We've got collieries asking for a robot that hangs from a rail along a belt conveyor and does the inspection round for them: watch the belt and idlers, listen, and measure methane, carbon monoxide, smoke and temperature. It needs a view ahead, and a camera that looks all round and straight down. We'd build each one to order for a single mine, about 40 a year. Instruments will vary, so allow 6 kg for them. It only goes into roadways where ordinary electrical gear is permitted, and it must shut itself off when methane rises.

The rail is a No. 10 I-beam to GB/T 706, 100 mm high and 68 wide. We supply it, so you can have it drilled and fix things to it. It runs level, then climbs at 25 degrees through a bend of 1 m radius. Everything down there is damp and covered in coal dust, and the roof drips. I want at least 0.45 m/s, uphill too. It has to stay put on the slope with the power off, and a dead one must be recoverable. On board it's 24 V, with 6 hours on level track from a charge. Keep it within 350 mm either side of the rail's middle, 700 mm below the rail and 1.6 m long, or it won't fit the parking bays. The rail's hangers set 130 kg as the limit.

Price is middle of the road: it must last, but nobody pays for polish. We're a sheet-metal and machining shop with good welders. There's no money for moulds, castings or press tools, and two fitters put it together. The electronics must be reachable while it hangs on the rail.

**Design reasoning**

**What 25 degrees asks**

I size everything for the full 130 kg. On the slope that pulls with 130 × 9.81 × sin 25° = 539 N. At 0.54 m/s downhill it returns 539 × 0.54 = 291 W, which a full battery may refuse. The other hard cases are the 1 m bend, a stop on the slope without power, and coal dust on every running face.

**Two driven trolleys**

One trolley with everything under it is simplest, but a failed drive or brake would then leave nothing to move or hold the robot. I use two trolleys 666 mm apart, each with its own drive and brake. The front one carries the sensor body, the rear one the battery box. Each body hangs directly under its trolley, since a third unit would use up the length.

**Friction on the level, chain on the slope**

Tyres alone would be cheapest. The drive wheels carry about half of the weight and of the spring load described below, some 1,160 N. They would need a friction coefficient of 539/1,160 = 0.46, which damp coal dust won't give reliably. So a roller chain, 08B, is screwed along each edge of the lower flange, and a 17-tooth sprocket sits beside each driven tyre on the same axle. On level rail without chain the tyres drive.

The two must agree. A sprocket turn is 17 × 12.7 = 215.9 mm, and the tyre's mean circumference is 216.5 mm. The tyres are coned 1:6 to match the flange. The tooth gaps are 1.7 mm deeper than the rollers need, so the tyres keep carrying the weight.

**Getting into the chain**

A tooth can land on top of a roller. It then needs 8.9 mm of room: 4.6 mm of tooth past the roller's centre plus 4.3 mm of roller radius. The first 14 outer links therefore lie loose on a 17 mm foam pad in a steel guide bar. The pad gives way until the tooth slips into a gap. The guide bars also centre the trolley, with 0.5 mm a side at its lower rollers. Trolleys enter at 0.1 m/s. Whether they mesh reliably in coal dust must be tested.

**Drive train**

Each trolley has a 400 W, 24 V servo motor with a brake, a 10:1 right-angle reducer, and a 20-tooth pinion on a 40-tooth wheel gear. That makes 20:1.

- Speed: 3,000/20 = 150 rpm, times 215.9 mm, gives 0.54 m/s.
- Force: 1.27 N m × 20 × 0.85 on a 34.4 mm radius gives 628 N a trolley; I count on 620. The slope asks 270 N of each, or 539 N of one alone.
- Reducer: at twice rated motor torque it sees 25.4 N m, against a peak rating of 26.
- Brake: 1.5 × 20 = 30 N m holds 870 N, so either brake holds the robot.

A second motor for the far wheel would cost more and need synchronising. Instead the wheel gear turns a cross gear below it, and a shaft under the rail takes the motion to the other side. Timing marks put both sprockets in phase.

Nylon guards cover the gears. A fingertip could get in through more than 4 mm, the most that ISO 13857 allows so near to them. So the guide brackets end 2.5 mm below the upper guards, where brackets 4 mm lower would leave 6.5 mm. The lower guards curve round the wheel hubs, where a straight edge would leave corners 11 mm wide.

**Keeping the wheels down**

The rear unit, about 68 kg, has its centre roughly 170 mm below the rail and 75 mm uphill of the trolley's middle. On the slope this moves about 450 N from the downhill axle to the uphill one, and the downhill axle carries only about 300 N. It would lift. Two sprung rollers under each trolley press up on the rail with about 290 N each and keep it down, with 300 + 290 − 450 = 140 N left on it. If the rear drive hauls both trolleys, the front one pulls at the coupling with 539/2 N or a little less, 54 mm below the chain. Over the axles' 210 mm that takes up to 70 N more, and at least 70 N is left at steady speed. When both brakes close on the way down, their 1,740 N can still lift that axle as far as the rollers' stops; this must be tested.

In the bend they move 105²/(2 × 958) − 79²/(2 × 1,016) = 2.7 mm, of 4.5 mm available. Their stops let one end of a trolley lift 5.1 mm on straight rail, less than the 8.9 mm that would free a sprocket. Acetal rollers at the upper flange's edges guide it sideways; the lower ones run only on the guide bars.

**Frame and coupling**

The side plates are 12.7 mm aluminium 6061. In steel the four would add 19 kg and could break the mass limit. Cross plates join them from below. Dowels at their ends and under the bearing blocks hold the cross gears' 80 mm centres.

A pinned steel bar joins the trolleys. In the bend each pin turns about half of 666/1,000 rad, or 19°, and its range is 30°. Ball-bearing swivels take sideways angles.

**Sensor body and camera head**

A folded steel roof hangs on four M10 bolts and carries a slotted hood, which in turn holds a tray. Smoke and sound must get in, so this body can't be sealed. Foam mats behind the slots stop spray and grit, and the boards are varnished. A sealant bead closes the roof's lap, where water stands.

The front camera looks through a glass window. The head under the tray pans without end through a slip ring and tilts from +45° to −90°. The tilting part weighs about 0.4 kg. With its centre 20 mm off the axis it needs 0.08 N m, and the worm motor gives 1 N m. Pan needs under 0.1 N m of 1.3. The worms hold without power.

**Battery box**

The box is welded from 3.42 mm stainless 304, which stands damp without paint. A rubber seal would suffer each time the cover comes off. I grind flange and cover flat after welding and grease the joint. A vent relieves pressure. The brake resistor, rated 300 W, sits outside on the rear trolley's aluminium plate, where its heat can leave.

**Making 40 a year**

Without moulds or press tools, most pieces are laser-cut, folded, welded, milled or turned from stock sheet, plate and bar. The trolleys' gears are hobbed and hardened. The gear guards have awkward hollow shapes and are sintered from nylon powder. Motors, reducers, bearings, sensors, chain and drilled rail are bought.

**Cables, assembly and service**

One ten-core cable links box and sensor body, and one runs to each drive's terminal pot. The two that cross to the front trolley have slack for the bend.

The fitters build each side of a trolley on the bench, hang both on the rail and join them from below with the cross plates. The coupling bar goes in before the second trolley is built up and is pinned after it; the bodies follow. The battery and its electronics stand on a drawer that pulls out 270 mm once the box cover is off. The sensor tray lets down on four wire ropes.

**Check against the brief**

- Rail, 25° and 1 m bend: met on force and on nominal geometry. The tightest place in the bend, under the sprocket guards, must be tested with worn tyres.
- Speed: met on level and slope, 0.54 m/s at rated torque; missed at the chain's start, which each trolley enters at 0.1 m/s. Is that slow stretch all right for you?
- Holding without power: met, by either brake alone.
- Recovery: 24 V at a socket frees both brakes for towing by rope; to be tested. An eye for the rope isn't in the model yet and must be added.
- Room: met. It reaches 285 mm to one side and 249 mm to the other, 619 mm below the rail with the camera swinging, and 1,377 mm in length over the handles.
- Mass, 130 kg: not shown yet. The working figure is 147 kg including 47 kg of track, so 100 kg for the robot. Adding up the pieces gives nearer 116 kg. The sum must be redone with the slides, the longer leads and any larger battery named below, and the robot must be weighed.
- Instruments, 6 kg: open until then. On top of the 116 kg they would make 122, too near the limit for an estimate.
- 24 V: met, with a 25.6 V battery.
- Six hours: to be tested. 25.6 V × 30 Ah = 768 Wh allows 128 W on average, and only 90 W until it turns back at 30% charge. Instruments, brakes and contactor take about 40 W of that. The drives and the rest must be added up first, and the battery enlarged if they need more.
- Views and measurements: met by the sensors fitted, except the view ahead on the climb. The front camera faces downhill, so there only the head can look ahead, under the battery box. Is that enough, or do you want a second camera?
- Methane shut-off: set at 0.5%; to be tested. Methane gathers under the roof, and the sensor hangs nearly 0.5 m below the rail; it must move up if it answers too late.
- Damp, drips and dust: to be tested. Water could creep past the deck posts' screws in the sensor body's floor, so they are bedded in sealant. Fine dust enters that body, and the controller board needs a closed case; how its thirteen leads get in without letting dust through has to be worked out.
- Electronics reachable on the rail: missed so far. Battery, drivers and power board come out with the drawer, but contactor, fuse and brake chopper stop at the box's mouth, and the lowered tray leaves a gap of about 108 mm under the hood to reach through. The drawer needs full-extension slides, which cost it some width, and the tray longer ropes; with longer leads on both, the reach must then be tested.
- No moulds, castings or press tools for our own pieces: met.
- Price: not costed. Bought parts and shop hours must be added up.
- Lasting: not shown. The life of tyres, gears and chain has to be worked out.
- Two fitters: to be tried on the first robot.

Weak spots that stay open:

- Nothing is explosion-protected, which limits where it may work.
- The guards over the sprockets clear the chain by 9.5 mm on straight rail, but by only about 4 mm in the bend, and less with worn tyres. If they touch, their skirts must end higher.
- The widest gap in the gear guards is about 3.5 mm; it needs a finger test.
- Tyres and gears can be changed only after a trolley has run off the rail's open end. A lifting table must bear the unit before it leaves the rail, the front one with its sensor body taken off, since the camera head hangs lowest. A bolted stop closes that end at all other times: a steel block on each side of the web catches the front tyres. At 0.54 m/s the robot brings 130 × 0.54²/2 = 19 J, and a run into the stop at that speed must be tested.
- Box cover, hangers and guide bars are located by their screws alone.

The model below doesn't yet have the drawer's slides, the tray's longer ropes, the longer leads, the board's case or the eye for the towing rope. We can't release it for building until the reach to the electronics is settled, the board's case and the eye are drawn, the open sums are done, and you have answered on the slow stretch and the view uphill.

design.py (build123d, millimetres) builds the pieces and their assembly, and ends with product, the parts list, where each made piece names the folder of its shop programs. Part 1 of 5:

FILE: design.py
"""Rail-hung belt conveyor inspection robot: two driven trolleys, a sensor body and a battery box on a sloping I-beam track.

Sizes are given in the track's frame: x across the rail toward the side cases, y up the slope, z square to both,
with z = 0 on the rail's underside and y = 0 in the middle of a trolley.
"""
import math
from collections import Counter, defaultdict

from build123d import *


X, Y, Z = Vector(1, 0, 0), Vector(0, 1, 0), Vector(0, 0, 1)
BOTH = (1, -1)
UP = (Align.CENTER, Align.CENTER, Align.MIN)
DOWN = (Align.CENTER, Align.CENTER, Align.MAX)
EDGE = 0.5  # lead-in on every turned corner
BREAK = 0.4  # chamfer on the cut edges that a hand meets
CLEAR = {3: 3.4, 4: 4.5, 5: 5.5, 6: 6.6, 8: 9, 10: 11}  # clearance holes, ISO 273 medium
PITCH = {3: 0.5, 4: 0.7, 5: 0.8, 6: 1, 8: 1.25, 10: 1.5, 12: 1.75, 16: 1.5, 20: 1.5, 22: 1.5, 30: 1.5}  # coarse to M12, then cable-entry threads
CLINCH = {3: (6.3, 4.2, 1.5), 4: (7.9, 5.4, 2), 5: (8.7, 6.4, 2)}  # self-clinching nuts: body, shank, height
THIN, MEDIUM, THICK, WALL = 1.52, 1.9, 3.04, 3.42  # stock sheet
QUARTER, HEAVY, PLATE = 6.35, 9.53, 12.7  # stock plate

# ---- Track
SLOPE = 25
RAIL_H, RAIL_W, RAIL_WEB, RAIL_FLANGE, RAIL_TAPER, RAIL_ROOT, RAIL_TOE = 100, 68, 4.5, 7.6, 1 / 6, 6.5, 3.3  # GB/T 706 No. 10
RAIL_FOOT, RAIL_END, RAIL_BEND, RAIL_LEVEL = -535, 1600, 1000, 680  # straight slope, foot bend's radius, level run below it, drawn short, with its open end; the track goes on uphill
CHAIN_PITCH, CHAIN_ROLLER, CHAIN_PIN, CHAIN_H, CHAIN_INNER, CHAIN_PLATE, CHAIN_W = 12.7, 8.51, 4.45, 11.8, 7.75, 1.55, 16.5  # ISO 606 08B-1
CHAIN_X, CHAIN_Z, TAB_W, TAB_HOLE_X, TAB_TIP_X = 43.5, 7.1, 11, 26, 21
CHAIN_LINKS = range(-54, 67)  # outer links, counted from the front drive axle
GUIDE_BAR_MIDDLE, GUIDE_BAR_LINKS = -44, (-40, -35)  # the links whose screws hold the guide bars too
START_POSTS, START_POST_D = (-52.5, -48.5, -44.5), 10  # ahead of them a bar hangs on three posts, which stand between the loose tabs
CHAIN_SCREW_LINKS = tuple(range(-32, CHAIN_LINKS.stop))  # beyond the guide bars every tab has a screw
GUIDE_BAR_L, GUIDE_BAR_W, GUIDE_BAR_H, GUIDE_BAR_OUT, GUIDE_BAR_NOSE, GUIDE_BAR_SUNK = 550, 34.925, 19.05, 55.2, 45, 9
# The 28 pitches ahead of the first screw lie on a stiff pad in the guide bar. A tooth that lands on a roller needs 8.9 of room: the pad gives 10.8, the forks 5.1 more.
# Pressed down 5, the pad bears the wheel's whole load, so the tyre lets go of the rail and the sprocket slips into mesh within a few teeth
START_LINKS, START_SWING, START_PAD, START_SEAT, START_WALL, START_CORNER = range(CHAIN_LINKS.start, GUIDE_BAR_LINKS[0]), 1.8, (31, 348, 17), 16, 3, 6.5
START_END = 2 * CHAIN_PITCH * (START_LINKS.stop - 0.5 - GUIDE_BAR_MIDDLE)  # where the pad's seat ends, from the bar's middle
START_PAD_X, START_PAD_Y, START_POST_L = GUIDE_BAR_OUT - START_WALL - START_PAD[0] / 2, START_END - START_PAD[1] / 2, START_SEAT + CHAIN_PLATE
RAIL_JOINT_LINK, RAIL_BEAD = -39, (8, 1)  # the butt weld in the level run, 134 before the bend
RAIL_STOP_L, RAIL_STOP_IN, RAIL_STOP_BOLTS = 60, 25, (-15, 15)  # blocks of the guide bars' stock, bolted to the web this far in from the open end
TRAVEL = (-350, 750)

# ---- Trolley frame
PLATE_L, PLATE_TOP, PLATE_BOTTOM, PLATE_OUT, PLATE_CORNER = 340, 118, -100, 135, 4
PLATE_IN = PLATE_OUT - PLATE
ROW_PITCH = 104  # the rows of four bolts in a side plate
CROSS_Y, END_Y = ROW_PITCH / 2, 1.5 * ROW_PITCH
ROW = (-END_Y, -CROSS_Y, CROSS_Y, END_Y)
SHELF_BOLT_Z, UPPER_BOLT_Z, LOWER_BOLT_Z, HANGER_BOLT_Z = 102, -25, -48, -88
DOWEL_D, DOWEL_L, DOWEL_HOLE, TAP_DEPTH = 5, 24, 5.03, 22  # pressed into one piece, a dowel slips into the other
DOWEL_Z = (-36.5, -68)  # two at each end of a cross plate, and one under each bearing block, hold the cross gears' centres to 0.15
DOWEL_POSITION = 0.03  # the zone of these holes in side and cross plates: a pair's distance strays less than its slip fits take up
CROSS_TOP, CROSS_BOTTOM, NOTCH_W, NOTCH_Z, CROSS_WINDOW = -10, -110, 122, -34, (110, 24, -60)
CROSS_FACE = CROSS_Y + PLATE / 2
SHELF_W, SHELF_ARM, BLOCK_H, BLOCK_SCREW_PITCH = 25.4, 28, 22.225, 18  # the blocks are cut from stock bar
SHELF_Z, SHELF_X = PLATE_TOP - QUARTER, PLATE_IN - SHELF_W / 2
GUIDE_D, GUIDE_L, GUIDE_PIN, GUIDE_HOLE = 26, 30, 10, 8.2
FLANGE_GAP, BAR_GAP = 1.2, 0.5  # a side: the rolled flange strays by 1; the guide bars aim the sprockets at their chains
UPPER_GUIDE_X, LOWER_GUIDE_X = RAIL_W / 2 + FLANGE_GAP + GUIDE_D / 2, GUIDE_BAR_OUT + BAR_GAP + GUIDE_D / 2
BRACKET_TOP, BRACKET_ARM, BRACKET_ARM_BOTTOM, BRACKET_BOTTOM, BRACKET_STEP, BRACKET_TIP = -11, -31, -49, -56, 94, 58  # its top ends 2.5 below the gear guard and keeps fingers out
READER_HOLES, READER_Z = (78, 90), -40
HANGER_TOP, HANGER_Z, HANGER_T, HANGER_WINDOW = -75, -126, 4.76, (120, 130)  # thick enough for 1250 N on the coupling pin
HANGER_SHIM, HANGER_SIDE_HOLE = 1.21, 7  # the hanger goes on with this much room a side; shims picked from 0.61 to 1.9 fill what its bends leave
HANGER_BOLTS = [(k * 95, e * 120) for k in BOTH for e in BOTH]  # four M10
STUD_L, STUD_COLLAR, HANGER_HOLE = 20, (11.5, 3), 13  # ISO 13918 RD M10: the hanger's holes clear the weld collars

# ---- Wheels and gearing
AXLE_Y, AXLE_Z, WHEEL_X, WHEEL_W, WHEEL_D, TYRE_W, HUB_D, SPIGOT_D = 105, 41.5, 12, 28, 58, 19, 54, 28
SPROCKET_TEETH, SPROCKET_W, SPROCKET_D, SPROCKET_PLAY = 17, 7, 78, 0.2  # the teeth run to a point, 4.6 past the rollers' centres
ROOT_RELIEF = 1.5  # the gaps go this much deeper than the rollers, so that squashed or worn tyres still carry the weight
TOOTH_W, TOOTH_TIP_W = 5, 2  # 1.4 of play a side in the chain, more than the guide rollers leave; the tips find it from 2.9 off
SPROCKET_R = SPROCKET_TEETH * CHAIN_PITCH / 2 / math.pi
SPROCKET_X = CHAIN_X - SPROCKET_W / 2
SPROCKET_SIDE = [(HUB_D, 0), (HUB_D + SPROCKET_W - TOOTH_W, (SPROCKET_W - TOOTH_W) / 2), (2 * SPROCKET_R, (SPROCKET_W - TOOTH_W) / 2),
                 (SPROCKET_D, (SPROCKET_W - TOOTH_TIP_W) / 2)]  # diameter and depth from either face
HUB_SCREW_R, HUB_COUNTERBORE, HUB_SCREW_SUNK, HUB_TAP, HUB_SPIGOT, HUB_FILLET = 22, 8, 5, 13, 11, 0.8
HUB_DOWEL_L, HUB_DOWEL_SUNK, TIMING_MARK, TIMING_MARK_Z = 16, 10, (3, 1.5), 36  # dowel and mark lie under a gear tooth and a sprocket gap
MODULE, GEAR_TEETH, PINION_TEETH, GEAR_X, GEAR_W, BACKLASH = 2, 40, 20, 100, 16, 0.12
GEAR_D, PINION_D, PINION_L, PINION_HUB, PINION_SCREW_Z = MODULE * (GEAR_TEETH + 2), MODULE * (PINION_TEETH + 2), 28, 30, 22
PINION_Y, SHAFT_Z = AXLE_Y - MODULE * (GEAR_TEETH + PINION_TEETH) / 2, AXLE_Z - MODULE * GEAR_TEETH
BEARINGS = {"608": (8, 22, 7, 12.5), "6002": (15, 32, 9, 20.4), "6004": (20, 42, 12, 27), "6805": (25, 37, 7, 28.8)}  # bore, outside, width, inner ring
SEAT = {"608": 21.94, "6002": 31.98, "6004": 41.98, "6805": 36.98}  # seats of the outer rings: N7 in metal, tighter in acetal
CIRCLIPS = {8: (7.6, 0.8, 0.9), 15: (14.3, 1, 1.1), 20: (19, 1.2, 1.3), 25: (23.9, 1.2, 1.3)}  # DIN 471: groove, thickness, groove width
BEARING_SUNK, AXLE_SPIGOT, CROSS_SHAFT, SHAFT_SHOULDER, SHAFT_END, SPACER_D = 3, 16, 20, 84, 119, 26
SHAFT_BAR = 23.812  # stock bar, 6 under the guide bars: it clears them when the trolley is lifted to its stops
AXLE_THREAD, AXLE_THREAD_L, WHEEL_FLOAT = 12, 17, 0.3
AXLE_SOCKET, AXLE_PILOT = (5.05, 6), (5.2, 8)  # a 5 mm hexagon key holds the axle against its nut
HOUSING_X, HOUSING_W, HOUSING_R, HOUSING_SCREW_PITCH, HOUSING_BORE = 80, 17, 27, 36, 37
HOUSING_SLOT = 1.5  # a block's dowel lies in a short slot: it sets the shaft's height, and leaves the blocks' spacing to the bearings
SHAFT_KEY, PINION_KEY = (6, 14, 3.5, 2.8), (5, 20, 3, 2.3)  # DIN 6885: size, length, depth in the shaft and in the hub
GUARD_R, GUARD_WALL, GUARD_SHEET, GUARD_DEPTH, GUARD_SKIRT = GEAR_D / 2 + 2.5, 2, 1.5, PLATE_IN - GEAR_X + 0.8, -50  # the guards are drawn about their shafts
TUNNEL_R, TUNNEL_DEPTH, TUNNEL_SKIRT, GUARD_SLOT, GUARD_PLAY = SPROCKET_D / 2 + 3, PLATE_IN - SPROCKET_X + 3.5, -19, HUB_D + 3, 1  # the skirt clears the chain in the foot bend
GUARD_EARS, CROSS_GUARD_EAR, CROSS_GUARD_W, CROSS_GUARD_RIM, EAR_R, EAR_T = ((-53, -20), (113, 0)), -52.5, 88, -17, 6, 3  # the rim leaves 3.4 to the cross plate
CROSS_GUARD_HORN = 12  # the tongue's horns end this far below the axle and leave 3.4 beside the hub
SPACING = 69 * CHAIN_PITCH - 2 * AXLE_Y  # the drive axles stand a whole number of chain pitches apart

# ---- Sprung pressure rollers and coupling
ROLLER_Y, ROLLER_D, ROLLER_W = 79, 32, 20
ROLLER_DOWN, ROLLER_UP = 4.5, 5  # a 1 m bend takes 2.7, which leaves 1.8 for paint and a thick flange; the stop lets a sprocket lift 5.1, or 7.8 on a crest, of the 8.9 that would free it
FORK_W, FORK_L, FORK_SLOT, FORK_TOP, FORK_FLOOR, FORK_BOTTOM, ROD_X, ROD_D, ROD_HOLE = 34, 24, 23.4, 9, -19, -31, 8.5, 8, 8.1
SPRING_WIRE, SPRING_D, SPRING_COILS, SPRING_FREE, SPRING_FITTED = 2.2, 14, 9, 44, 35  # 290 N a roller keeps all wheels down on the slope
FORK_GUIDE_W, FORK_GUIDE_L, FORK_GUIDE_H, FORK_GUIDE_SCREW_X, FORK_GUIDE_DOWEL_X, STOP_PIN_D, STOP_PIN_L, STOP_PIN_Y = 64, 30, 20, 24, 14, 5, 40, -8
FORK_Z = FORK_BOTTOM - ROLLER_D / 2
FORK_GUIDE_Z = FORK_Z - SPRING_FITTED
STOP_PIN_SUNK, ROD_L = STOP_PIN_L - SPRING_FITTED + ROLLER_DOWN, SPRING_FITTED + FORK_GUIDE_H + ROLLER_UP
PIN_D, PIN_HEAD = 8, 1.5
SWIVEL_Y, SWIVEL_SCREW_R, SWIVEL_H, CLEVIS_D, CLEVIS_SLOT = 135, 28, 44, 38, 10.5  # bearings 32 apart: 2.6 kN on the upper one at peak thrust, under its 2.85
CLEVIS_FLOOR, CLEVIS_PIN, CLEVIS_TOP = SWIVEL_H + 5, SWIVEL_H + 30, SWIVEL_H + 42  # the slot's floor leaves the bar its whole swing
BAR_L, BAR_W, BAR_BUSH = SPACING - 2 * SWIVEL_Y, 24, 10

# ---- Drive unit and side case
FRAME, FACE_SPIGOT, FACE_R, DRIVE_SHAFT = 60, 50, 35, 14  # 60 mm servo face: spigot 50, four M5 on 70
REDUCER_AXIS, REDUCER_INPUT, REDUCER_RATIO, MOTOR_L, MOTOR_FLANGE = 70, 72, 10, 121, 8
CASE_L, CASE_DEPTH, CASE_H, CASE_SCREW_Y, CASE_SCREW_PITCH, BREATHER = 306, 150, 90, 163, 72, (113, 20)
POT_X, POT_Y, POT_D, POT_BORE, POT_L, POT_ROOF, POT_FLANGE, POT_SCREW_R, POT_GLAND_Z, POT_FLAT, POT_SPOT_FACE = 237, 100, 50, 36, 63, 5, (66, 6), 28, 26, 22.5, 24
POT_RING, POT_TOP_RING, POT_RING_SEAT = (37, 2), (22, 2), 1.55  # O-rings under the cover and against the case's floor, squeezed 22%
CASE_FLANGE_W, CASE_GASKET_W, CASE_GASKET_T, CASE_GASKET_FITTED = 10, 8, 5, 3.4  # a flange inside the case's mouth presses a gasket on the drive plate, 32%
CASE_FLOOR, CASE_MOUTH = AXLE_Z - CASE_H / 2, (CASE_L - 2 * THIN, CASE_H - THIN - MEDIUM)

# ---- Sensor body; y is measured from its middle
BODY_Y, HOOD_L, HOOD_W, HOOD_H, HOOD_TOP, HOOD_RIM, HOOD_END_RIM = -90, 530, 310, 240, -132, 43, 16
HOOD_OPENING, OPENING_CORNER = (HOOD_W - 2 * HOOD_RIM, HOOD_L - 2 * HOOD_END_RIM), 4
ROOF_SEAL_W = 3  # a bead of sealant round the opening keeps the water that stands on the roof out of the lap
SLOTS, SLOT_PITCH, SLOT_L, SLOT_W, SLOT_Z = 24, 21, 60, 8, -246
TRAY_Z, TRAY_H, SHEET_PLAY, CORNER_GAP, ROOF_H = -452, 132, 0.5, 0.2, 24
TRAY_L, TRAY_W = HOOD_L - 2 * (THIN + SHEET_PLAY), HOOD_W - 2 * (THIN + SHEET_PLAY)
FLOOR_Z, ROOF_Z = TRAY_Z + THIN, HOOD_TOP - THIN
SIDE_SCREW_PITCH, SIDE_SCREW_Z, END_SCREW_X, END_SCREW_Z, TOP_SCREW_X, SLEEVE_L = 164, -336, 13, (-150, -342), 142, 14
SIDE_SCREW_Y = [(n - 1.5) * SIDE_SCREW_PITCH for n in range(4)]
WINDOW_Z, WINDOW_D, WINDOW_L, WINDOW_LIP, GLASS_VIEW = -211, 100, 19.5, 3, 88
WINDOW_RING, WINDOW_CLAMP, WINDOW_STUD_R, GLASS_D, GLASS_T, GASKET_T, GASKET_FITTED = 106, 128, 58, 95, 5, 2, 1.6
FILTER_MAT, DOUBLER, PLUG_WELD_D, PLUG_WELD_PITCH = (510, 76, 5), 150, 8, 64
FRONT_CAMERA, FRONT_NOSE, FRONT_LENS, LAMP_D, LAMP_R, LAMPS, CAMERA_BRACKET = (56, 90, 60), (54, 22), (32, 3), 4, 24, 8, (60, 18, 60)
COLLAR_D, COLLAR_T, COLLAR_FITTED = 42, 5, 3.5  # a foam collar, squeezed 30% on the glass, parts the lens from its lamps
GLASS_Y = THIN + WINDOW_L - HOOD_L / 2  # the glass's inner face
FRONT_CAMERA_Y = GLASS_Y + COLLAR_FITTED + FRONT_NOSE[1] + FRONT_CAMERA[1] / 2
BUTTON, ANTENNA, ANTENNA_PLATE, ANTENNA_SCREWS, OBSTACLE_Z = (-24, -405), (67, -407), (46, 38), (35, 27), -396
GAS_HEADS = {"Methane sensor": (-83, -232), "Carbon monoxide sensor": (42, -226), "Climate sensor": (118, -62)}
READER_GLAND, BODY_GLAND = (88, -112), (50, -190)
DECK, DECK_Y, DECK_POST, DECK_POSTS = (200, 380), 55, 40, [(k * 88, y) for k in BOTH for y in (-120, 0, 232)]
DECK_Z = FLOOR_Z + DECK_POST + THIN
LANYARD_EYE, LANYARD_FERRULE, LANYARD_REACH = (9, 1), (10, 4.5, 3.5), 16  # four ropes from the roof to the deck's corners catch the unscrewed tray
LANYARD_POSTS = [(x, y) for x, y in DECK_POSTS if y]
LANYARD_STUDS = [(x, y + math.copysign(LANYARD_REACH, y)) for x, y in LANYARD_POSTS]
CONTROLLER, CONTROLLER_Y, BOARD_T, BOARD_INSET, BOARD_POST = (140, 100), 185, 1.6, 5, 10
UNITS = {"Wireless bridge": (110, 70, 28), "Smoke sensor": (44, 44, 36), "Sound module": (44, 44, 36),
         "Servo driver": (118, 75, 34), "Contactor": (50, 46, 56), "Main fuse": (60, 24, 26), "Battery": (280, 180, 110),
         "Brake chopper": (100, 70, 40), "Brake resistor": (150, 80, 20)}
UNIT_EAR, UNIT_FOOT, SOCKET_L = 7, 2, 6
SOCKETS = {  # keyed sockets and terminals on each unit: place, way out and diameter
    "Wireless bridge": {"controller": ((-30, 20, 28), Z, 9), "head": ((0, 20, 28), Z, 9), "camera": ((0, -20, 28), Z, 9), "antenna": ((30, 20, 28), Z, 7)},
    "Smoke sensor": {"bus": ((0, 0, 36), Z, 8)}, "Sound module": {"bus": ((0, 0, 36), Z, 8)},
    "Servo driver": {"motor": ((-59, -22, 16), -X, 14), "plus": ((-59, 14, 16), -X, 10), "minus": ((-59, 28, 16), -X, 10), "in": ((59, 20, 16), X, 9), "out": ((59, -20, 16), X, 9),
                     "brake": ((59, 9, 16), X, 7)},
    "Contactor": {"in": ((-12, 0, 56), Z, 10), "front": ((12, -7, 56), Z, 10), "rear": ((12, 7, 56), Z, 10), "coil": ((-12, 14, 56), Z, 7),
                  "chopper": ((0, -16, 56), Z, 7)},
    "Brake chopper": {"plus": ((-30, 0, 40), Z, 8), "minus": ((30, 0, 40), Z, 8), "resistor": ((0, -15, 40), Z, 11), "fault": ((-15, 20, 40), Z, 7)},
    "Brake resistor": {"lead": ((-25, 40, 10), Y, 11)},
    "Main fuse": {"in": ((-15, 0, 26), Z, 10), "out": ((15, 0, 26), Z, 10)},
    "Battery": {"plus": ((-140, -60, 50), -X, 12), "front": ((-140, -40, 90), -X, 12), "rear": ((140, -40, 90), X, 12), "charge": ((140, -60, 50), X, 12), "board": ((-140, 55, 90), -X, 10),
                "chopper": ((140, -60, 70), X, 10), "data": ((140, 45, 90), X, 9)}}
CONTROLLER_PLUGS = {"methane": (-52, -43), "smoke": (-38, -43), "obstacle": (-24, -43), "bridge": (-10, -43), "tilt": (6, -43), "pan": (23, -43), "monoxide": (39, -43),
                    "sound": (53, -43), "climate": (63, -26), "stop": (63, -13), "reader": (63, 0), "link": (45, 42), "index": (-63, -26)}
POWER_PLUGS = {"link": (20, -72), "switch": (-10, -72), "coil": (-28, -72), "battery": (-22, 72), "drivers": (44, -45), "obstacle": (44, 15),
               "chopper": (-44, -15), "release": (-44, 55), "front brake": (44, 48), "rear brake": (44, 62)}
DECK_UNITS = {"Wireless bridge": (0, -85), "Smoke sensor": (-60, 70), "Sound module": (60, 70)}

# ---- Pan and tilt head
PAN_MODULE, PAN_TEETH, PAN_PINION_TEETH, PAN_FACE, PAN_BACKLASH = 1, 60, 20, 6, 0.1
PAN_CENTRES = PAN_MODULE * (PAN_TEETH + PAN_PINION_TEETH) / 2
PAN_DROP, PAN_FLANGE, PAN_BODY, PAN_SCREW_R, PAN_GEAR_L, PAN_SET_Z, SPINDLE_BORE, YOKE_SCREW_R = 23, (80, 6), 50, 32, 24.5, 10, 10, 17
SPINDLE_FLANGE, SPINDLE_SHOULDER, SPINDLE_FLAT, ROTOR_SLEEVE = (46, 7.5), (28, 1.5), (0.7, 9.525), (12, 8)
PAN_DOWELS, WORM_BOSS, PILOT_PLAY = [(k * 35.5, 0) for k in BOTH], 10, 0.1  # the deck lies on the housing's dowels, the motor in the deck: the gears' centres hold to 0.1
INDEX_SWITCH, INDEX_GAP, MAGNET, MAGNET_HOLE = (5, 20), 1.5, (4, 3), 4.1  # a Hall switch and a magnet give each axis its zero
INDEX_NUT = (8, 2.5)  # ISO 4035 M5, across flats and height: it locks a switch at its gap
PAN_INDEX_R, PAN_INDEX_ANGLE, TILT_INDEX_R, TILT_RANGE = 25, 225, 19.5, (-90, 45)  # the tilt's magnet meets its switch at the top of the range
PAN_Z, PAN_TOP = TRAY_Z - PAN_DROP, FLOOR_Z + THICK + PAN_FLANGE[1]
YOKE_Z, YOKE_W, YOKE_L, YOKE_SCREW_PITCH, TILT_Z = PAN_Z - SPINDLE_FLANGE[1] - SPINDLE_SHOULDER[1], 60, 40, 26, -566
ARM_TOP, ARM_END, MOTOR_ARM_W = YOKE_Z - TILT_Z, 20, 50
TILT_COVER_H, TILT_COVER_WALL, TILT_COVER_SCREW, TILT_LEAD_Z, MOTOR_LEAD_Y, LEAD_HOLE = 28, 2, (19.5, 40), 58, 17, 9  # the motor's lead comes in beside its can
WORM_BOX, WORM_END, WORM_MOTOR, WORM_SHAFT, WORM_FLAT, WORM_OUT = (46, 32, 25), 14.5, (24.4, 31), 6, 5.5, 14
WORM_HOLES = [(x, k * 9) for x in (-25, 8) for k in BOTH]
SLIP_RING_R, SLIP_RING_HOLE, ROTOR_D = 17.5, 12, 8
HEAD, HEAD_WALL, HEAD_L, HEAD_CAP, HEAD_SPIGOT, HEAD_SCREW_Y = 44.45, 3.175, 84, 6, 8, 38
HEAD_LENS_Z, HEAD_LENS_D, HEAD_WINDOW, HEAD_MODULE_SCREW_X = 9, 13, (16, 2), 13
HEAD_MODULE, HEAD_SOCKET, HEAD_SOCKET_AT, HEAD_LOOP = (32, 32, 30), 8, 9, 27  # the module ends ahead of the tilt axis; its lead loops in the room behind, to a keyed socket
TILT_FLANGE, TILT_SPIGOT, TILT_SCREW_R, TRUNNION_D, TRUNNION_BORE = (30, 2.5), 12, 11.5, 12, 8  # spindle, arms and trunnion pass the leads' plugs, 7.5 across
TILT_NECK, TILT_SET_Z = (16, 4.9), 7.6  # a set screw in the hub's neck bears on the motor shaft's flat
BUSH_OD, BUSH_L, BUSH_FLANGE, BUSH_T, BUSH_CH = 14, 6, 20, 1, 0.8  # the trunnion's flanged bush

# ---- Battery box, in the rear trolley's frame
BOX_W, BOX_H, BOX_FRONT, BOX_BACK, BOX_RIM = 380, 255, -131, 269, 26
BOX_Z, BOX_L = HANGER_Z - BOX_H / 2, BOX_BACK - BOX_FRONT
FACED = 0.3  # flange and cover are faced after welding and meet metal to metal, greased, which keeps out dust and drips
FLANGE_T, COVER_T = HEAVY - FACED, QUARTER - FACED
BOX_FLOOR, COVER_Y = HANGER_Z - BOX_H + WALL, BOX_BACK + FLANGE_T
HANDLE_D, HANDLE_SPAN, HANDLE_REACH, HANDLE_R, HANDLE_X = 9.525, 125, 50, 19, 130
# Set to switch at 1.7 m, the rear sensor's 20 degree beam spans from under the guide bars to 45 below the camera head; it stands out between the handles
REAR_OBSTACLE_Z, REAR_OBSTACLE_OUT = -335, 33
COVER_SCREWS = [((i / 5 - 0.5) * (BOX_W + BOX_RIM), (j / 3 - 0.5) * (BOX_H + BOX_RIM)) for i in range(6) for j in range(4) if i in (0, 5) or j in (0, 3)]
SKID_X, RIB_L = 94, 40
HOOK_D, HOOK_R, HOOK_LEG, HOOK_TIP, HOOK_X, HOOK_Y = 7.938, 19, 62, 12, 226, (-100, 234)
MOTOR_GLANDS, SIGNAL_GLAND = ((125, -162), (165, -162)), (165, -215)
RESISTOR_GLAND = (-PLATE_OUT - SOCKETS["Brake resistor"]["lead"][0][2], -162)  # the brake resistor lies in the open air, on the trolley's far side plate
BOX_GLANDS = (*MOTOR_GLANDS, SIGNAL_GLAND, RESISTOR_GLAND)
BOX_FITTINGS = {"Stopping plug": (100, -213), "Charging socket": (95, -259), "Main switch": (38, -262),
                "Release socket": (-70, -183), "Relief vent": (-100, -300)}
CHASSIS_W, CHASSIS_FRONT, CHASSIS_BACK, CHASSIS_RIM, CHASSIS_BACK_H, CHASSIS_DRAW = 370, -95, 275, 20, 85, 270
CHASSIS_GRIP, CHASSIS_GRIP_X, CHASSIS_GRIP_Z, CHASSIS_NOTCH = (100, 30), 95, 55, 50
RUNNER, RUNNER_PLAY, RUNNER_SCREW_X, RUNNER_TAP = (15.875, 370, 9.525), 0.6, 176, 14
RUNNER_X, RUNNER_Y, RUNNER_Z = (BOX_W - RUNNER[0]) / 2 - WALL, CHASSIS_BACK - MEDIUM - RUNNER[1] / 2, BOX_FLOOR + CHASSIS_RIM + RUNNER_PLAY + RUNNER[2] / 2
CHASSIS_STOP_Y = CHASSIS_FRONT + MEDIUM + CHASSIS_DRAW + 2  # a screw through each runner catches the chassis's front rim
CHASSIS_Z = BOX_FLOOR + MEDIUM
CHASSIS_UNITS = {"Battery": (0, 150), "Contactor": (-20, -10), "Main fuse": (-115, -10), "Brake chopper": (92, -35)}
BRIDGE_W, BRIDGE_L, BRIDGE_H, BRIDGE_FOOT, BRIDGE_STUD_X = 280, 194, 122, 22, 110
BRIDGE_Z, BRIDGE_Y = CHASSIS_Z + BRIDGE_H, CHASSIS_UNITS["Battery"][1]
BATTERY_PAD = (200, 40, 15)  # squeezed to 10 between bridge and battery
DRIVER_X, POWER_BOARD, POWER_BOARD_X = (10, 95), (100, 160), -85


def flange_top(x):
    """Height of the lower flange's running face, x from the rail's middle."""
    return RAIL_FLANGE - (x - (RAIL_W + RAIL_WEB) / 4) * RAIL_TAPER


def groove(d):
    """The step of a DIN 471 circlip groove in a shaft of d."""
    return CIRCLIPS[d][0], CIRCLIPS[d][2]


def twin_seats(length):
    """The steps of a bore with a 6002 bearing in each end."""
    return [(SEAT["6002"], 12), (SPIGOT_D, length - 21), (SEAT["6002"], 9)]


# ---- Turned pieces: (diameter, length) steps of the outside and of the bore, from z = 0 up
WHEEL_STEPS = [(WHEEL_D, TYRE_W + 2), (HUB_D, WHEEL_W - TYRE_W - 2)]
TURNED = {
    "start post": ([(START_POST_D, START_POST_L)], [(CLEAR[4], START_POST_L)]),
    "axle": ([(15, 1.9 - WHEEL_FLOAT), groove(15), (15, 25 + WHEEL_FLOAT), (19.6, 63), (20, 13), (26, PLATE_IN - GEAR_X - GEAR_W), (AXLE_SPIGOT - 0.03, 12), (9.4, 3.15), (AXLE_THREAD, AXLE_THREAD_L)], []),
    "drive wheel": (WHEEL_STEPS, [(SEAT["6002"], 12), (SPIGOT_D, 16)]),
    "idle wheel": (WHEEL_STEPS, twin_seats(WHEEL_W)),
    "wheel gear": ([(SPIGOT_D - 0.04, HUB_SPIGOT), (HUB_D, GEAR_X - SPROCKET_X - SPROCKET_W), (GEAR_D, GEAR_W)], [(23, 32), (HOUSING_BORE, 36), (SEAT["6004"], 12)]),
    "sprocket": ([(SPROCKET_D, SPROCKET_W)], [(SPIGOT_D, SPROCKET_W)]),
    "cross gear": ([(GEAR_D, GEAR_W)], [(CROSS_SHAFT, GEAR_W)]),
    "pinion": ([(PINION_D, GEAR_W), (PINION_HUB, PINION_L - GEAR_W)], [(DRIVE_SHAFT, PINION_L)]),
    "cross shaft": ([(19.98, 1.7), groove(20), (19.98, 19), (20, 13), (SHAFT_BAR, 2 * SHAFT_SHOULDER), (20, 13), (19.98, 19), groove(20), (19.98, 1.7)], []),
    "shaft spacer": ([(SPACER_D, GEAR_X - SHAFT_SHOULDER - 12)], [(20.2, GEAR_X - SHAFT_SHOULDER - 12)]),
    "guide roller": ([(GUIDE_D, GUIDE_L - 0.5)], [(GUIDE_PIN + 0.2, GUIDE_L - 0.5)]),
    "pressure roller": ([(ROLLER_D, ROLLER_W)], [(SEAT["608"], 7), (18, 6), (SEAT["608"], 7)]),
    "pin": ([(11, PIN_HEAD), (PIN_D - 0.04, FORK_W + 0.1), groove(PIN_D), (PIN_D - 0.04, 1.1)], []),
    "swivel housing": ([(70, 5), (42, SWIVEL_H - 5)], twin_seats(SWIVEL_H)),
    "clevis": ([(15, 1.4), groove(15), (15, SWIVEL_H - BEARING_SUNK), (20, 1), (CLEVIS_D, CLEVIS_TOP - SWIVEL_H - 1)], []),
    "terminal pot": ([POT_FLANGE, (POT_D, POT_L - POT_FLANGE[1])], [(POT_RING[0] + 2 * POT_RING[1], POT_RING_SEAT), (POT_BORE, POT_L - POT_ROOF - POT_RING_SEAT),
                                                                   (20.5, POT_ROOF - POT_RING_SEAT), (POT_TOP_RING[0] + 2 * POT_TOP_RING[1], POT_RING_SEAT)]),
    "hanger pad": ([(25, HANGER_Z - ROOF_Z)], [(CLEAR[10], HANGER_Z - ROOF_Z)]),
    "screw sleeve": ([(9, SLEEVE_L)], [(CLEAR[5], SLEEVE_L)]),
    "window ring": ([(WINDOW_D - 0.4, WINDOW_LIP), (WINDOW_RING, WINDOW_L)], [(GLASS_VIEW, WINDOW_LIP + WINDOW_L - GLASS_T), (GLASS_D + 0.4, GLASS_T)]),
    "window spacer": ([(8, WINDOW_L + GASKET_FITTED)], [(CLEAR[4], WINDOW_L + GASKET_FITTED)]),
    "pan housing": ([(PAN_BODY, FLOOR_Z + THICK - PAN_Z), PAN_FLANGE], [(SEAT["6805"], 7), (33, PAN_TOP - PAN_Z - 14), (SEAT["6805"], 7)]),
    "pan spindle": ([SPINDLE_FLANGE, SPINDLE_SHOULDER, (25, PAN_TOP - PAN_Z + PAN_GEAR_L), groove(25), (25, 2.2)], [(SPINDLE_BORE, PAN_TOP - YOKE_Z + PAN_GEAR_L + 3.5)]),
    "pan gear": ([(28.5, 2), (38, PAN_GEAR_L - PAN_FACE - 2), (PAN_MODULE * (PAN_TEETH + 2), PAN_FACE)], [(25.03, PAN_GEAR_L)]),
    "pan pinion": ([(PAN_MODULE * (PAN_PINION_TEETH + 2), PAN_FACE), (16, 6)], [(WORM_SHAFT, PAN_FACE + 6)]),
    "tilt hub": ([(TILT_SPIGOT - 0.1, 3), TILT_FLANGE, TILT_NECK], [(5, 3 + TILT_FLANGE[1] + TILT_NECK[1])]),
    "trunnion": ([(TILT_SPIGOT - 0.1, 3), TILT_FLANGE, (TILT_NECK[0], 4.1), (TRUNNION_D - 0.05, 6.5)], [(TRUNNION_BORE, 16.1)]),
}
CLEVIS_FOOT = 0.5  # the clevis's stem ends this far above the hanger
CLEVIS_FLAT = CLEVIS_PIN - CLEVIS_FOOT - 10


# ---- Shared features
def corners(steps, way, edge=EDGE):
    """Corners (radius, z) of a run of steps, with its ends and proud corners broken; way is 1 outside and -1 in a bore. Grooves keep sharp edges."""
    points, z = [], 0
    for n, (d, length) in enumerate(steps):
        for end, m in ((0, n - 1), (1, n + 1)):
            outer = not 0 <= m < len(steps)
            drop = edge if outer else way * (d - steps[m][0]) / 2
            grooved = not outer and 0 < m < len(steps) - 1 and steps[m][1] < 3.5 and way * (steps[2 * m - n][0] - d) >= 0
            cut = 0 if grooved or drop < edge else edge
            spot = [(d / 2 - way * cut, z + end * length), (d / 2, z + (length - cut if end else cut))][:2 if cut else 1]
            points += spot[::-1] if end else spot
        z += length
    return points


def turned(name):
    """The half section of a turned piece, on the XZ plane."""
    outside, bore = TURNED[name]
    inside = corners(bore, -1) if bore else [(0, 0), (0, length_of(name))]
    with BuildSketch(Plane.XZ) as section:
        Polygon(*corners(outside, 1), *inside[::-1], align=None)
    return section.sketch


def length_of(name):
    return sum(length for _, length in TURNED[name][0])


def polar(r, angle):
    return r * math.cos(angle), r * math.sin(angle)


def circle_of(r, count, start=45):
    return [polar(r, math.radians(start + n * 360 / count)) for n in range(count)]


def corners_of(length, width):
    return [(i * length / 2, j * width / 2) for i in BOTH for j in BOTH]


def drilled(d, depth, spots, axis=Z):
    """Holes that start at the spots and run depth against axis."""
    hole = Solid.make_cylinder(d / 2, depth)
    return [Plane(Vector(*spot), z_dir=-axis).location * hole for spot in spots]


def rims(plate):
    """The outlines of a flat plate's lower and upper face."""
    faces = plate.faces().sort_by(Axis.Z)
    return faces[0].outer_wire().edges() + faces[-1].outer_wire().edges()


def bent(points, thickness, plane=Plane.XZ):
    """The section of sheet whose middle runs through the points, bent to an inside radius of one thickness."""
    with BuildSketch(plane) as section:
        with BuildLine():
            FilletPolyline(*points, radius=1.5 * thickness)
        trace(line_width=thickness)
    return section.sketch


def folded_pan(length, width, depth, t):
    """A pan folded from one blank, its floor on z = 0; the long walls cover the edges of the short ones."""
    x, y, ear = (width - t) / 2, (length - t) / 2, 2 * t + 1
    with BuildPart() as pan:
        extrude(bent([(-x, depth), (-x, t / 2), (x, t / 2), (x, depth)], t), length / 2 - 2 * t, both=True)
        extrude(bent([(-y, depth), (-y, t / 2), (y, t / 2), (y, depth)], t, Plane.YZ), width / 2 - 2 * t, both=True)
        with Locations((x, 0, ear), (-x, 0, ear)):
            Box(t, length, depth - ear, align=UP)
        with Locations((0, y, ear), (0, -y, ear)):
            Box(width - 2 * (t + CORNER_GAP), t, depth - ear, align=UP)
    return pan.part


def brushed(folded, t):
    """Folded sheet with its outline, slots and windows broken on both faces; a pan's corner seams and reliefs, and the round holes that screws and fittings fill, stay as cut."""
    seam = folded.bounding_box().max.X - t
    with BuildPart() as sheet:
        add(folded)
        skin = [face for face in sheet.faces() if 2 * face.area > t * sum(edge.length for edge in face.edges())]  # wider than the sheet is thick
        borders = Counter(edge for face in skin for edge in face.edges())
        cut = ShapeList(edge for edge, count in borders.items() if count == 1 and edge.length > 4 * t and not edge.is_closed)
        chamfer(cut - cut.filter_by(Axis.Z).filter_by(lambda edge: abs(abs(edge.center().X) - seam) < BREAK), BREAK)
    return sheet.part


def tooth_gaps(module, teeth, backlash):
    """The gaps of a 20 degree involute gear that has a tooth on +x."""
    pitch = module * teeth / 2
    base, root, tip = pitch * math.cos(math.radians(20)), pitch - 1.25 * module, pitch + 1.15 * module
    involute = lambda r: math.tan(math.acos(base / r)) - math.acos(base / r)
    half = lambda r: (math.pi * module / 2 + backlash) / 2 / pitch + involute(max(r, base)) - involute(pitch)
    start = max(base, root + 0.2 * module)
    flank = [polar(r, half(r)) for r in (start, pitch, tip)]
    floor = polar(root, 0.8 * half(root))
    other = lambda p: (p[0], -p[1])
    with BuildSketch() as gap:
        with BuildLine():
            Polyline(other(flank[0]), other(floor), floor, flank[0])
            ThreePointArc(*flank)
            Line(flank[2], other(flank[2]))
            ThreePointArc(*map(other, flank[::-1]))
        make_face()
    with BuildSketch() as gaps:
        with PolarLocations(0, teeth, 180 / teeth):
            add(gap.sketch)
    return gaps.sketch


def keyway(bore, key):
    """A hub's keyway, toward +x."""
    with BuildSketch() as slot:
        Rectangle(bore / 2 + key[3], key[0], align=(Align.MIN, Align.CENTER))
    return slot.sketch


def hexagon(across, height, z=0):
    with BuildPart() as prism:
        with BuildSketch(Plane.XY.offset(z)):
            RegularPolygon(across / 2, 6, major_radius=False)
        extrude(amount=height)
    return prism.part


def along_track(run, z=0):
    """A frame on the track at height z, run mm along it at that height; run is y on the slope."""
    radius, past = RAIL_BEND - z, max(RAIL_FOOT - run, 0)
    turn = min(past / radius, math.radians(SLOPE))
    level = past - turn * radius
    return Pos(0, max(run, RAIL_FOOT), RAIL_BEND) * Rot(-math.degrees(turn), 0, 0) * Pos(0, -level, -radius)


def link_place(link):
    """The middle of an outer link; the rear pin of link 0 lies under the front drive axle."""
    return along_track((2 * link - 0.5) * CHAIN_PITCH - AXLE_Y, CHAIN_Z)


def rail_stop_place():
    """The middle of the stop, in the web at the level run's open end."""
    return along_track(RAIL_FOOT - RAIL_BEND * math.radians(SLOPE) - RAIL_LEVEL + RAIL_STOP_IN) * Pos(0, 0, RAIL_H / 2)


# ---- Track
def make_rail():
    web, edge = RAIL_WEB / 2, RAIL_W / 2
    half = [(edge, 0), (edge, flange_top(edge)), (web, flange_top(web)), (web, RAIL_H - flange_top(web)), (edge, RAIL_H - flange_top(edge)), (edge, RAIL_H)]
    with BuildSketch(Plane.XZ.offset(-RAIL_FOOT)) as section:
        Polygon(*half, *[(-x, z) for x, z in half[::-1]], align=None)
        fillet([v for v in section.vertices() if abs(v.X) < RAIL_WEB], RAIL_ROOT)
        fillet([v for v in section.vertices() if abs(v.X) > edge - 0.1 and 0 < v.Y < RAIL_H], RAIL_TOE)
    level = along_track(RAIL_FOOT - RAIL_BEND * math.radians(SLOPE))
    with BuildPart() as rail:
        extrude(section.sketch, RAIL_END - RAIL_FOOT, dir=Y)
        revolve(section.sketch, Axis((0, RAIL_FOOT, RAIL_BEND), -X), SLOPE)
        extrude(level * Pos(0, -RAIL_FOOT) * section.sketch, RAIL_LEVEL, dir=-level.y_axis.direction)
        with Locations(link_place(RAIL_JOINT_LINK) * Pos(0, 0, RAIL_H / 2 - CHAIN_Z)):
            Box(RAIL_WEB + 2 * RAIL_BEAD[1], RAIL_BEAD[0], RAIL_H - 2 * (flange_top(web) + RAIL_ROOT))
        add([Plane(a, z_dir=Vector(b) - Vector(a)).location * Solid.make_cylinder(2, 10) for a, b in rail_holes()], mode=Mode.SUBTRACT)
        add(drilled(CLEAR[10], 2 * RAIL_WEB, [(rail_stop_place() * Pos(RAIL_WEB, 0, z)).position for z in RAIL_STOP_BOLTS], X), mode=Mode.SUBTRACT)
    return rail.part


def rail_holes():
    """Both ends of each M4 hole in the lower flange."""
    return [[tuple((link_place(n) * Pos(k * TAB_HOLE_X, 0, z - CHAIN_Z)).position) for z in (-0.1, flange_top(TAB_HOLE_X))]
            for n in START_POSTS + GUIDE_BAR_LINKS + CHAIN_SCREW_LINKS for k in BOTH]


def chain(side, numbers):
    """A run of straight-sided roller chain with a bent tab on every outer link; side is the edge of the rail that it lies at."""
    inner, outer = CHAIN_INNER / 2, CHAIN_INNER / 2 + CHAIN_PLATE
    with BuildSketch(Plane.YZ) as plate:
        SlotCenterToCenter(CHAIN_PITCH, CHAIN_H)
    pins = [(0, k * CHAIN_PITCH / 2, 0) for k in BOTH]
    with BuildPart() as inner_link:
        extrude(plate.sketch, outer, both=True)
        Box(CHAIN_INNER, 3 * CHAIN_PITCH, 2 * CHAIN_H, mode=Mode.SUBTRACT)
        with Locations(*pins):
            Cylinder(CHAIN_ROLLER / 2, 2 * inner, rotation=(0, 90, 0))
    with BuildPart() as outer_link:
        for k in BOTH:
            extrude(Pos(k * outer) * plate.sketch, CHAIN_PLATE, dir=k * X)
        add(drilled(CHAIN_PIN, CHAIN_W / 2 - outer, [(side * CHAIN_W / 2, y, 0) for _, y, _ in pins], side * X))
        with Locations((-side * (outer + CHAIN_PLATE / 2), 0, 0)):
            Box(CHAIN_PLATE, TAB_W, CHAIN_Z + CHAIN_PLATE, align=DOWN)
        with Locations((-side * (outer + CHAIN_X - TAB_TIP_X) / 2, 0, -CHAIN_Z)):
            Box(CHAIN_X - TAB_TIP_X - outer, TAB_W, CHAIN_PLATE, align=DOWN)
        add(drilled(CLEAR[4], CHAIN_PLATE, [(side * (TAB_HOLE_X - CHAIN_X), 0, -CHAIN_Z)]), mode=Mode.SUBTRACT)
    links = [(n, solid) for n in numbers for solid in outer_link.solids()] + [(n + 0.5, inner_link.solid()) for n in numbers if n < CHAIN_LINKS[-1]]
    return Part(Compound([solid.moved(link_place(n) * Pos(side * CHAIN_X)) for n, solid in links]).wrapped)


def make_right_chain():
    return chain(1, CHAIN_LINKS[len(START_LINKS):])


def make_left_chain():
    return chain(-1, CHAIN_LINKS[len(START_LINKS):])


def make_right_chain_start():
    return chain(1, START_LINKS)


def make_left_chain_start():
    return chain(-1, START_LINKS)


def along_bar(link):
    """How far a link lies from the guide bar's middle."""
    return 2 * CHAIN_PITCH * (link - GUIDE_BAR_MIDDLE)


def guide_bar_holes():
    return [(TAB_HOLE_X - GUIDE_BAR_OUT + GUIDE_BAR_W / 2, along_bar(n), -GUIDE_BAR_H / 2) for n in START_POSTS + GUIDE_BAR_LINKS]


def make_guide_bar():
    """Centres the trolley by its lower rollers before the sprockets meet the chain; both ends are mitred as lead-ins."""
    lead = GUIDE_BAR_W / 2 * math.tan(math.radians(GUIDE_BAR_NOSE))
    with BuildPart() as bar:
        with BuildSketch():
            Trapezoid(GUIDE_BAR_L + 2 * lead, GUIDE_BAR_W, 90 - GUIDE_BAR_NOSE, rotation=-90)
        extrude(amount=GUIDE_BAR_H / 2, both=True)
        chamfer(rims(bar), BREAK)
        with Locations(*[Plane(spot, z_dir=-Z) for spot in guide_bar_holes()]):
            CounterSinkHole(CLEAR[4] / 2, GUIDE_BAR_SUNK / 2, counter_sink_angle=90)
        with BuildSketch(Plane.XY.offset(GUIDE_BAR_H / 2)):  # the pad's seat, open to the nose and to the rail's middle
            with Locations((GUIDE_BAR_W / 2 - START_WALL, START_END)):
                RectangleRounded(2 * GUIDE_BAR_W, GUIDE_BAR_L, START_CORNER, align=(Align.MAX, Align.MAX))
        extrude(amount=-START_SEAT, mode=Mode.SUBTRACT)
    return bar.part


def make_left_guide_bar():
    with BuildPart() as bar:
        add(mirror(make_guide_bar(), Plane.YZ, mode=Mode.PRIVATE))
    return bar.part


def make_start_pad():
    """Microcellular polyurethane, 0.4 MPa at 30%; it holds the loose tabs up against the flange and keeps dust out of its seat. Turned over, it serves the other side."""
    with BuildPart() as pad:
        with BuildSketch():
            RectangleRounded(*START_PAD[:2], START_CORNER)
            with Locations(*[(TAB_HOLE_X - START_PAD_X, along_bar(n) - START_PAD_Y) for n in START_POSTS]):
                Circle(START_POST_D / 2, mode=Mode.SUBTRACT)
                Rectangle(START_POST_D, START_POST_D, align=(Align.MAX, Align.CENTER), mode=Mode.SUBTRACT)
        extrude(amount=START_PAD[2] / 2, both=True)
    return pad.part

def make_start_post():
    with BuildPart() as post:
        revolve(turned("start post"), Axis.Z)
    return post.part


def make_rail_stop():
    """One on each side of the web catches the front tyres at the rail's open end."""
    with BuildPart() as stop:
        with BuildSketch():
            Rectangle(GUIDE_BAR_W, RAIL_STOP_L)
        extrude(amount=GUIDE_BAR_H)
        chamfer(rims(stop), BREAK)
        with Locations(*[(0, z) for z in RAIL_STOP_BOLTS]):
            Hole(CLEAR[10] / 2)
    return stop.part


# ---- Trolley frame
def plate_holes(driven):
    """Plain holes of a side plate by diameter, and tapped ones by thread, as (along, up); the drive end is at -x."""
    plain = {CLEAR[8]: [(y, z) for y in ROW for z in (SHELF_BOLT_Z, UPPER_BOLT_Z)],
             CLEAR[6]: [(y, LOWER_BOLT_Z) for y in ROW] + [(e * CROSS_Y, HANGER_BOLT_Z) for e in BOTH],
             AXLE_SPIGOT: [(e * AXLE_Y, AXLE_Z) for e in BOTH],
             DOWEL_D: [(e * CROSS_Y, z) for e in BOTH for z in DOWEL_Z]}
    tapped = {6: [(e * END_Y, HANGER_BOLT_Z) for e in BOTH], 4: [(y - AXLE_Y, z + AXLE_Z) for y, z in GUARD_EARS] + [(-AXLE_Y, SHAFT_Z + CROSS_GUARD_EAR)]}
    if driven:
        plain[FACE_SPIGOT] = [(-PINION_Y, AXLE_Z)]
        plain[CLEAR[5]] = [(y - PINION_Y, z + AXLE_Z) for y, z in circle_of(FACE_R, 4)]
        tapped[4] += [(y, z + AXLE_Z) for y, z in corners_of(2 * CASE_SCREW_Y, CASE_SCREW_PITCH)]
    else:
        tapped[4] += unit_holes("Brake resistor", (0, AXLE_Z))
    return plain, tapped


def side_plate(driven):
    with BuildPart() as plate:
        with BuildSketch():
            with Locations((0, (PLATE_TOP + PLATE_BOTTOM) / 2)):
                RectangleRounded(PLATE_L, PLATE_TOP - PLATE_BOTTOM, PLATE_CORNER)
        extrude(amount=PLATE / 2, both=True)
        chamfer(rims(plate), BREAK)
        for holes in plate_holes(driven):
            for d, spots in holes.items():
                with Locations(*spots):
                    Hole(d / 2)
    return plate.part


def make_drive_plate():
    return side_plate(True)


def make_side_plate():
    return side_plate(False)


CROSS_TAPS = ((8, UPPER_BOLT_Z), (6, LOWER_BOLT_Z), (6, HANGER_BOLT_Z))
HOUSING_SCREWS = [(x, SHAFT_Z + z) for x, z in corners_of(2 * HOUSING_X + HOUSING_W, HOUSING_SCREW_PITCH)]
HOUSING_DOWELS = [(k * (HOUSING_X + HOUSING_W / 2), SHAFT_Z) for k in BOTH]
FORK_GUIDE_SCREWS, FORK_GUIDE_DOWELS = ([(k * x, FORK_GUIDE_Z - FORK_GUIDE_H / 2) for k in BOTH] for x in (FORK_GUIDE_SCREW_X, FORK_GUIDE_DOWEL_X))


def make_cross_plate():
    with BuildPart() as plate:
        with BuildSketch() as outline:
            with Locations((0, (CROSS_TOP + CROSS_BOTTOM) / 2)):
                Rectangle(2 * PLATE_IN, CROSS_TOP - CROSS_BOTTOM)
            with Locations((0, CROSS_TOP)):  # the rail and its guide bars pass here
                RectangleRounded(NOTCH_W, 2 * (CROSS_TOP - NOTCH_Z), 8, mode=Mode.SUBTRACT)
            with Locations((0, CROSS_WINDOW[2])):
                RectangleRounded(*CROSS_WINDOW[:2], 8, mode=Mode.SUBTRACT)
            with Locations(*HOUSING_DOWELS):
                SlotCenterToCenter(HOUSING_SLOT, DOWEL_HOLE, mode=Mode.SUBTRACT)
        extrude(amount=PLATE / 2, both=True)
        with Locations(*HOUSING_SCREWS, *FORK_GUIDE_SCREWS):
            Hole(CLEAR[6] / 2)
        with Locations(*FORK_GUIDE_DOWELS):
            Hole(DOWEL_HOLE / 2)
        for k in BOTH:
            for d, z in CROSS_TAPS:
                add(drilled(d, TAP_DEPTH, [(k * PLATE_IN, z, 0)], k * X), mode=Mode.SUBTRACT)
            add(drilled(DOWEL_HOLE, DOWEL_L - PLATE + 2, [(k * PLATE_IN, z, 0) for z in DOWEL_Z], k * X), mode=Mode.SUBTRACT)
    return plate.part


SHELF_SCREWS = [(SHELF_X, y + e * BLOCK_SCREW_PITCH / 2) for y in ROW for e in BOTH]


def make_shelf():
    """Runs along the top of a side plate; its two arms carry the upper guide rollers."""
    with BuildPart() as shelf:
        with BuildSketch() as outline:
            with Locations((SHELF_X, 0)):
                Rectangle(SHELF_W, PLATE_L)
            for e in BOTH:
                with Locations((UPPER_GUIDE_X, e * END_Y)):
                    Circle(SHELF_ARM / 2)
                    Rectangle(SHELF_X - UPPER_GUIDE_X, SHELF_ARM, align=(Align.MIN, Align.CENTER))
            fillet([v for v in outline.vertices() if abs(v.X - PLATE_IN + SHELF_W) < 0.1], 10)
        extrude(amount=QUARTER)
        chamfer(rims(shelf), BREAK)
        with Locations(*SHELF_SCREWS):
            Hole(CLEAR[5] / 2)
        with Locations(*[(UPPER_GUIDE_X, e * END_Y) for e in BOTH]):
            Hole(GUIDE_HOLE / 2)  # close on the M8, so that the screw's shoulder seats
    return shelf.part


def make_shelf_block():
    with BuildPart() as block:
        Box(SHELF_W, SHELF_ARM, BLOCK_H, align=DOWN)
        with GridLocations(0, BLOCK_SCREW_PITCH, 1, 2):
            Hole(5 / 2)
        add(drilled(8, SHELF_W, [(SHELF_W / 2, 0, SHELF_BOLT_Z - SHELF_Z)], X), mode=Mode.SUBTRACT)
    return block.part


def make_guide_bracket():
    with BuildPart() as bracket:
        with BuildSketch() as outline:
            Polygon((BRACKET_TIP, BRACKET_ARM), (BRACKET_TIP, BRACKET_ARM_BOTTOM), (BRACKET_STEP - 18, BRACKET_ARM_BOTTOM), (BRACKET_STEP, BRACKET_BOTTOM),
                    (PLATE_IN, BRACKET_BOTTOM), (PLATE_IN, BRACKET_TOP), (BRACKET_STEP, BRACKET_TOP), (BRACKET_STEP, BRACKET_ARM), align=None)
            fillet([v for v in outline.vertices() if BRACKET_TIP < v.X < PLATE_IN - 1], 7)
        extrude(amount=PLATE / 2, both=True)
        for d, z in CROSS_TAPS[:2]:
            add(drilled(d, TAP_DEPTH, [(PLATE_IN, z, 0)], X), mode=Mode.SUBTRACT)
        add(drilled(8, BRACKET_ARM - BRACKET_ARM_BOTTOM, [(LOWER_GUIDE_X, BRACKET_ARM, 0)], Y), mode=Mode.SUBTRACT)
        with Locations(*[(x, READER_Z) for x in READER_HOLES]):
            Hole(4 / 2)
    return bracket.part


def make_hanger():
    """Closes the trolley below; the swivel stands at its +y end."""
    x, top = PLATE_OUT + HANGER_SHIM + HANGER_T / 2, HANGER_TOP - HANGER_Z
    with BuildPart() as hanger:
        extrude(bent([(-x, top), (-x, HANGER_T / 2), (x, HANGER_T / 2), (x, top)], HANGER_T), PLATE_L / 2, both=True)
        with BuildSketch():
            RectangleRounded(*HANGER_WINDOW, 15)
            with Locations(*HANGER_BOLTS):
                Circle(HANGER_HOLE / 2)
            with Locations(*[(a, SWIVEL_Y + b) for a, b in circle_of(SWIVEL_SCREW_R, 4)]):
                Circle(5 / 2)
        extrude(amount=HANGER_T, mode=Mode.SUBTRACT)
        add(drilled(HANGER_SIDE_HOLE, 4 * x, [(2 * x, y, HANGER_BOLT_Z - HANGER_Z) for y in ROW], X), mode=Mode.SUBTRACT)
    return hanger.part


def make_hanger_shim():
    with BuildPart() as shim:
        with BuildSketch():
            with Locations((0, (HANGER_TOP + PLATE_BOTTOM) / 2 - HANGER_BOLT_Z)):
                RectangleRounded(PLATE_L, HANGER_TOP - PLATE_BOTTOM, PLATE_CORNER)
        extrude(amount=HANGER_SHIM)
        with GridLocations(ROW_PITCH, 0, len(ROW), 1):
            Hole(HANGER_SIDE_HOLE / 2)
    return shim.part


def make_guide_roller():
    with BuildPart() as roller:
        revolve(turned("guide roller"), Axis.Z)
    return roller.part


# ---- Wheels and gearing
def make_axle():
    """Fixed stub axle, the same under drive and idle wheels: 6002 and 6004 seats, collar, spigot and M12."""
    with BuildPart() as axle:
        revolve(turned("axle"), Axis.Z)
        add(drilled(*AXLE_PILOT, [(0, 0, length_of("axle"))]), mode=Mode.SUBTRACT)
        add(hexagon(*AXLE_SOCKET, length_of("axle") - AXLE_SOCKET[1]), mode=Mode.SUBTRACT)
    return axle.part


def make_drive_wheel():
    with BuildPart() as wheel:
        revolve(turned("drive wheel"), Axis.Z)
        with Locations(*[Plane((x, y, 0), z_dir=-Z) for x, y in circle_of(HUB_SCREW_R, 4)]):
            CounterBoreHole(CLEAR[4] / 2, HUB_COUNTERBORE / 2, HUB_SCREW_SUNK)
    return wheel.part


def make_idle_wheel():
    with BuildPart() as wheel:
        revolve(turned("idle wheel"), Axis.Z)
    return wheel.part


TYRE_R = [AXLE_Z - flange_top(WHEEL_X + z) for z in (0, TYRE_W)]  # coned 1:6 to the flange
TYRE_BORE = WHEEL_D + 0.1  # with the bond line


def make_tyre():
    with BuildPart() as tyre:
        with BuildSketch(Plane.XZ):
            Polygon((TYRE_BORE / 2, 0), (TYRE_R[0], 0), (TYRE_R[1], TYRE_W), (TYRE_BORE / 2, TYRE_W), align=None)
        revolve(axis=Axis.Z)
    return tyre.part


def make_sprocket():
    """Runs on a straight chain as a pinion on a rack: each flank is the involute that a roller leaves."""
    seat, tip, sunk = CHAIN_ROLLER / 2 + SPROCKET_PLAY, SPROCKET_D / 2 + 0.1, SPROCKET_R - ROOT_RELIEF
    roll = lambda r: math.sqrt(r * r - SPROCKET_R ** 2) / SPROCKET_R
    flank = [(SPROCKET_R, seat)] + [polar(r, seat / SPROCKET_R + roll(r) - math.atan(roll(r))) for r in ((SPROCKET_R + tip) / 2, tip)]
    other = [(x, -y) for x, y in flank]
    with BuildSketch() as gap:
        with BuildLine():
            ThreePointArc((sunk, -seat), (sunk - seat, 0), (sunk, seat))
            Line((sunk, seat), flank[0])
            ThreePointArc(*flank)
            Polyline(flank[2], (tip + 1, 0), other[2])
            ThreePointArc(*other[::-1])
            Line(other[0], (sunk, -seat))
        make_face()
    side = [(d / 2, z) for d, z in SPROCKET_SIDE]
    with BuildPart() as sprocket:
        with BuildSketch(Plane.XZ):
            Polygon(*side, *[(r, SPROCKET_W - z) for r, z in side[::-1]], *corners(TURNED["sprocket"][1], -1)[::-1], align=None)
        revolve(axis=Axis.Z)
        with BuildSketch():
            with PolarLocations(0, SPROCKET_TEETH):
                add(gap.sketch)
            with Locations(*circle_of(HUB_SCREW_R, 4)):
                Circle(CLEAR[4] / 2)
            with Locations((HUB_SCREW_R, 0)):
                Circle(DOWEL_HOLE / 2)
        extrude(amount=SPROCKET_W, mode=Mode.SUBTRACT)
    return sprocket.part


def make_wheel_gear():
    """The long hub carries the sprocket and the drive wheel on its spigot; a dowel clocks and drives the sprocket."""
    with BuildPart() as gear:
        revolve(turned("wheel gear"), Axis.Z)
        fillet([e for e in gear.edges().filter_by(GeomType.CIRCLE) if (round(2 * e.radius), round(e.center().Z)) in ((SPIGOT_D, HUB_SPIGOT), (HUB_D, length_of("wheel gear") - GEAR_W))], HUB_FILLET)
        extrude(Pos(0, 0, length_of("wheel gear") - GEAR_W) * tooth_gaps(MODULE, GEAR_TEETH, BACKLASH), GEAR_W, dir=Z, mode=Mode.SUBTRACT)
        add(drilled(4, HUB_TAP, [(x, y, HUB_SPIGOT) for x, y in circle_of(HUB_SCREW_R, 4)], -Z), mode=Mode.SUBTRACT)
        add(drilled(DOWEL_D, HUB_DOWEL_SUNK + 1, [(HUB_SCREW_R, 0, HUB_SPIGOT)], -Z), mode=Mode.SUBTRACT)
        add(drilled(*TIMING_MARK, [(HUB_D / 2, 0, TIMING_MARK_Z)], X), mode=Mode.SUBTRACT)
    return gear.part


def make_cross_gear():
    with BuildPart() as gear:
        revolve(turned("cross gear"), Axis.Z)
        extrude(tooth_gaps(MODULE, GEAR_TEETH, BACKLASH), GEAR_W, dir=Z, mode=Mode.SUBTRACT)
        extrude(keyway(CROSS_SHAFT, SHAFT_KEY), GEAR_W, mode=Mode.SUBTRACT)
    return gear.part
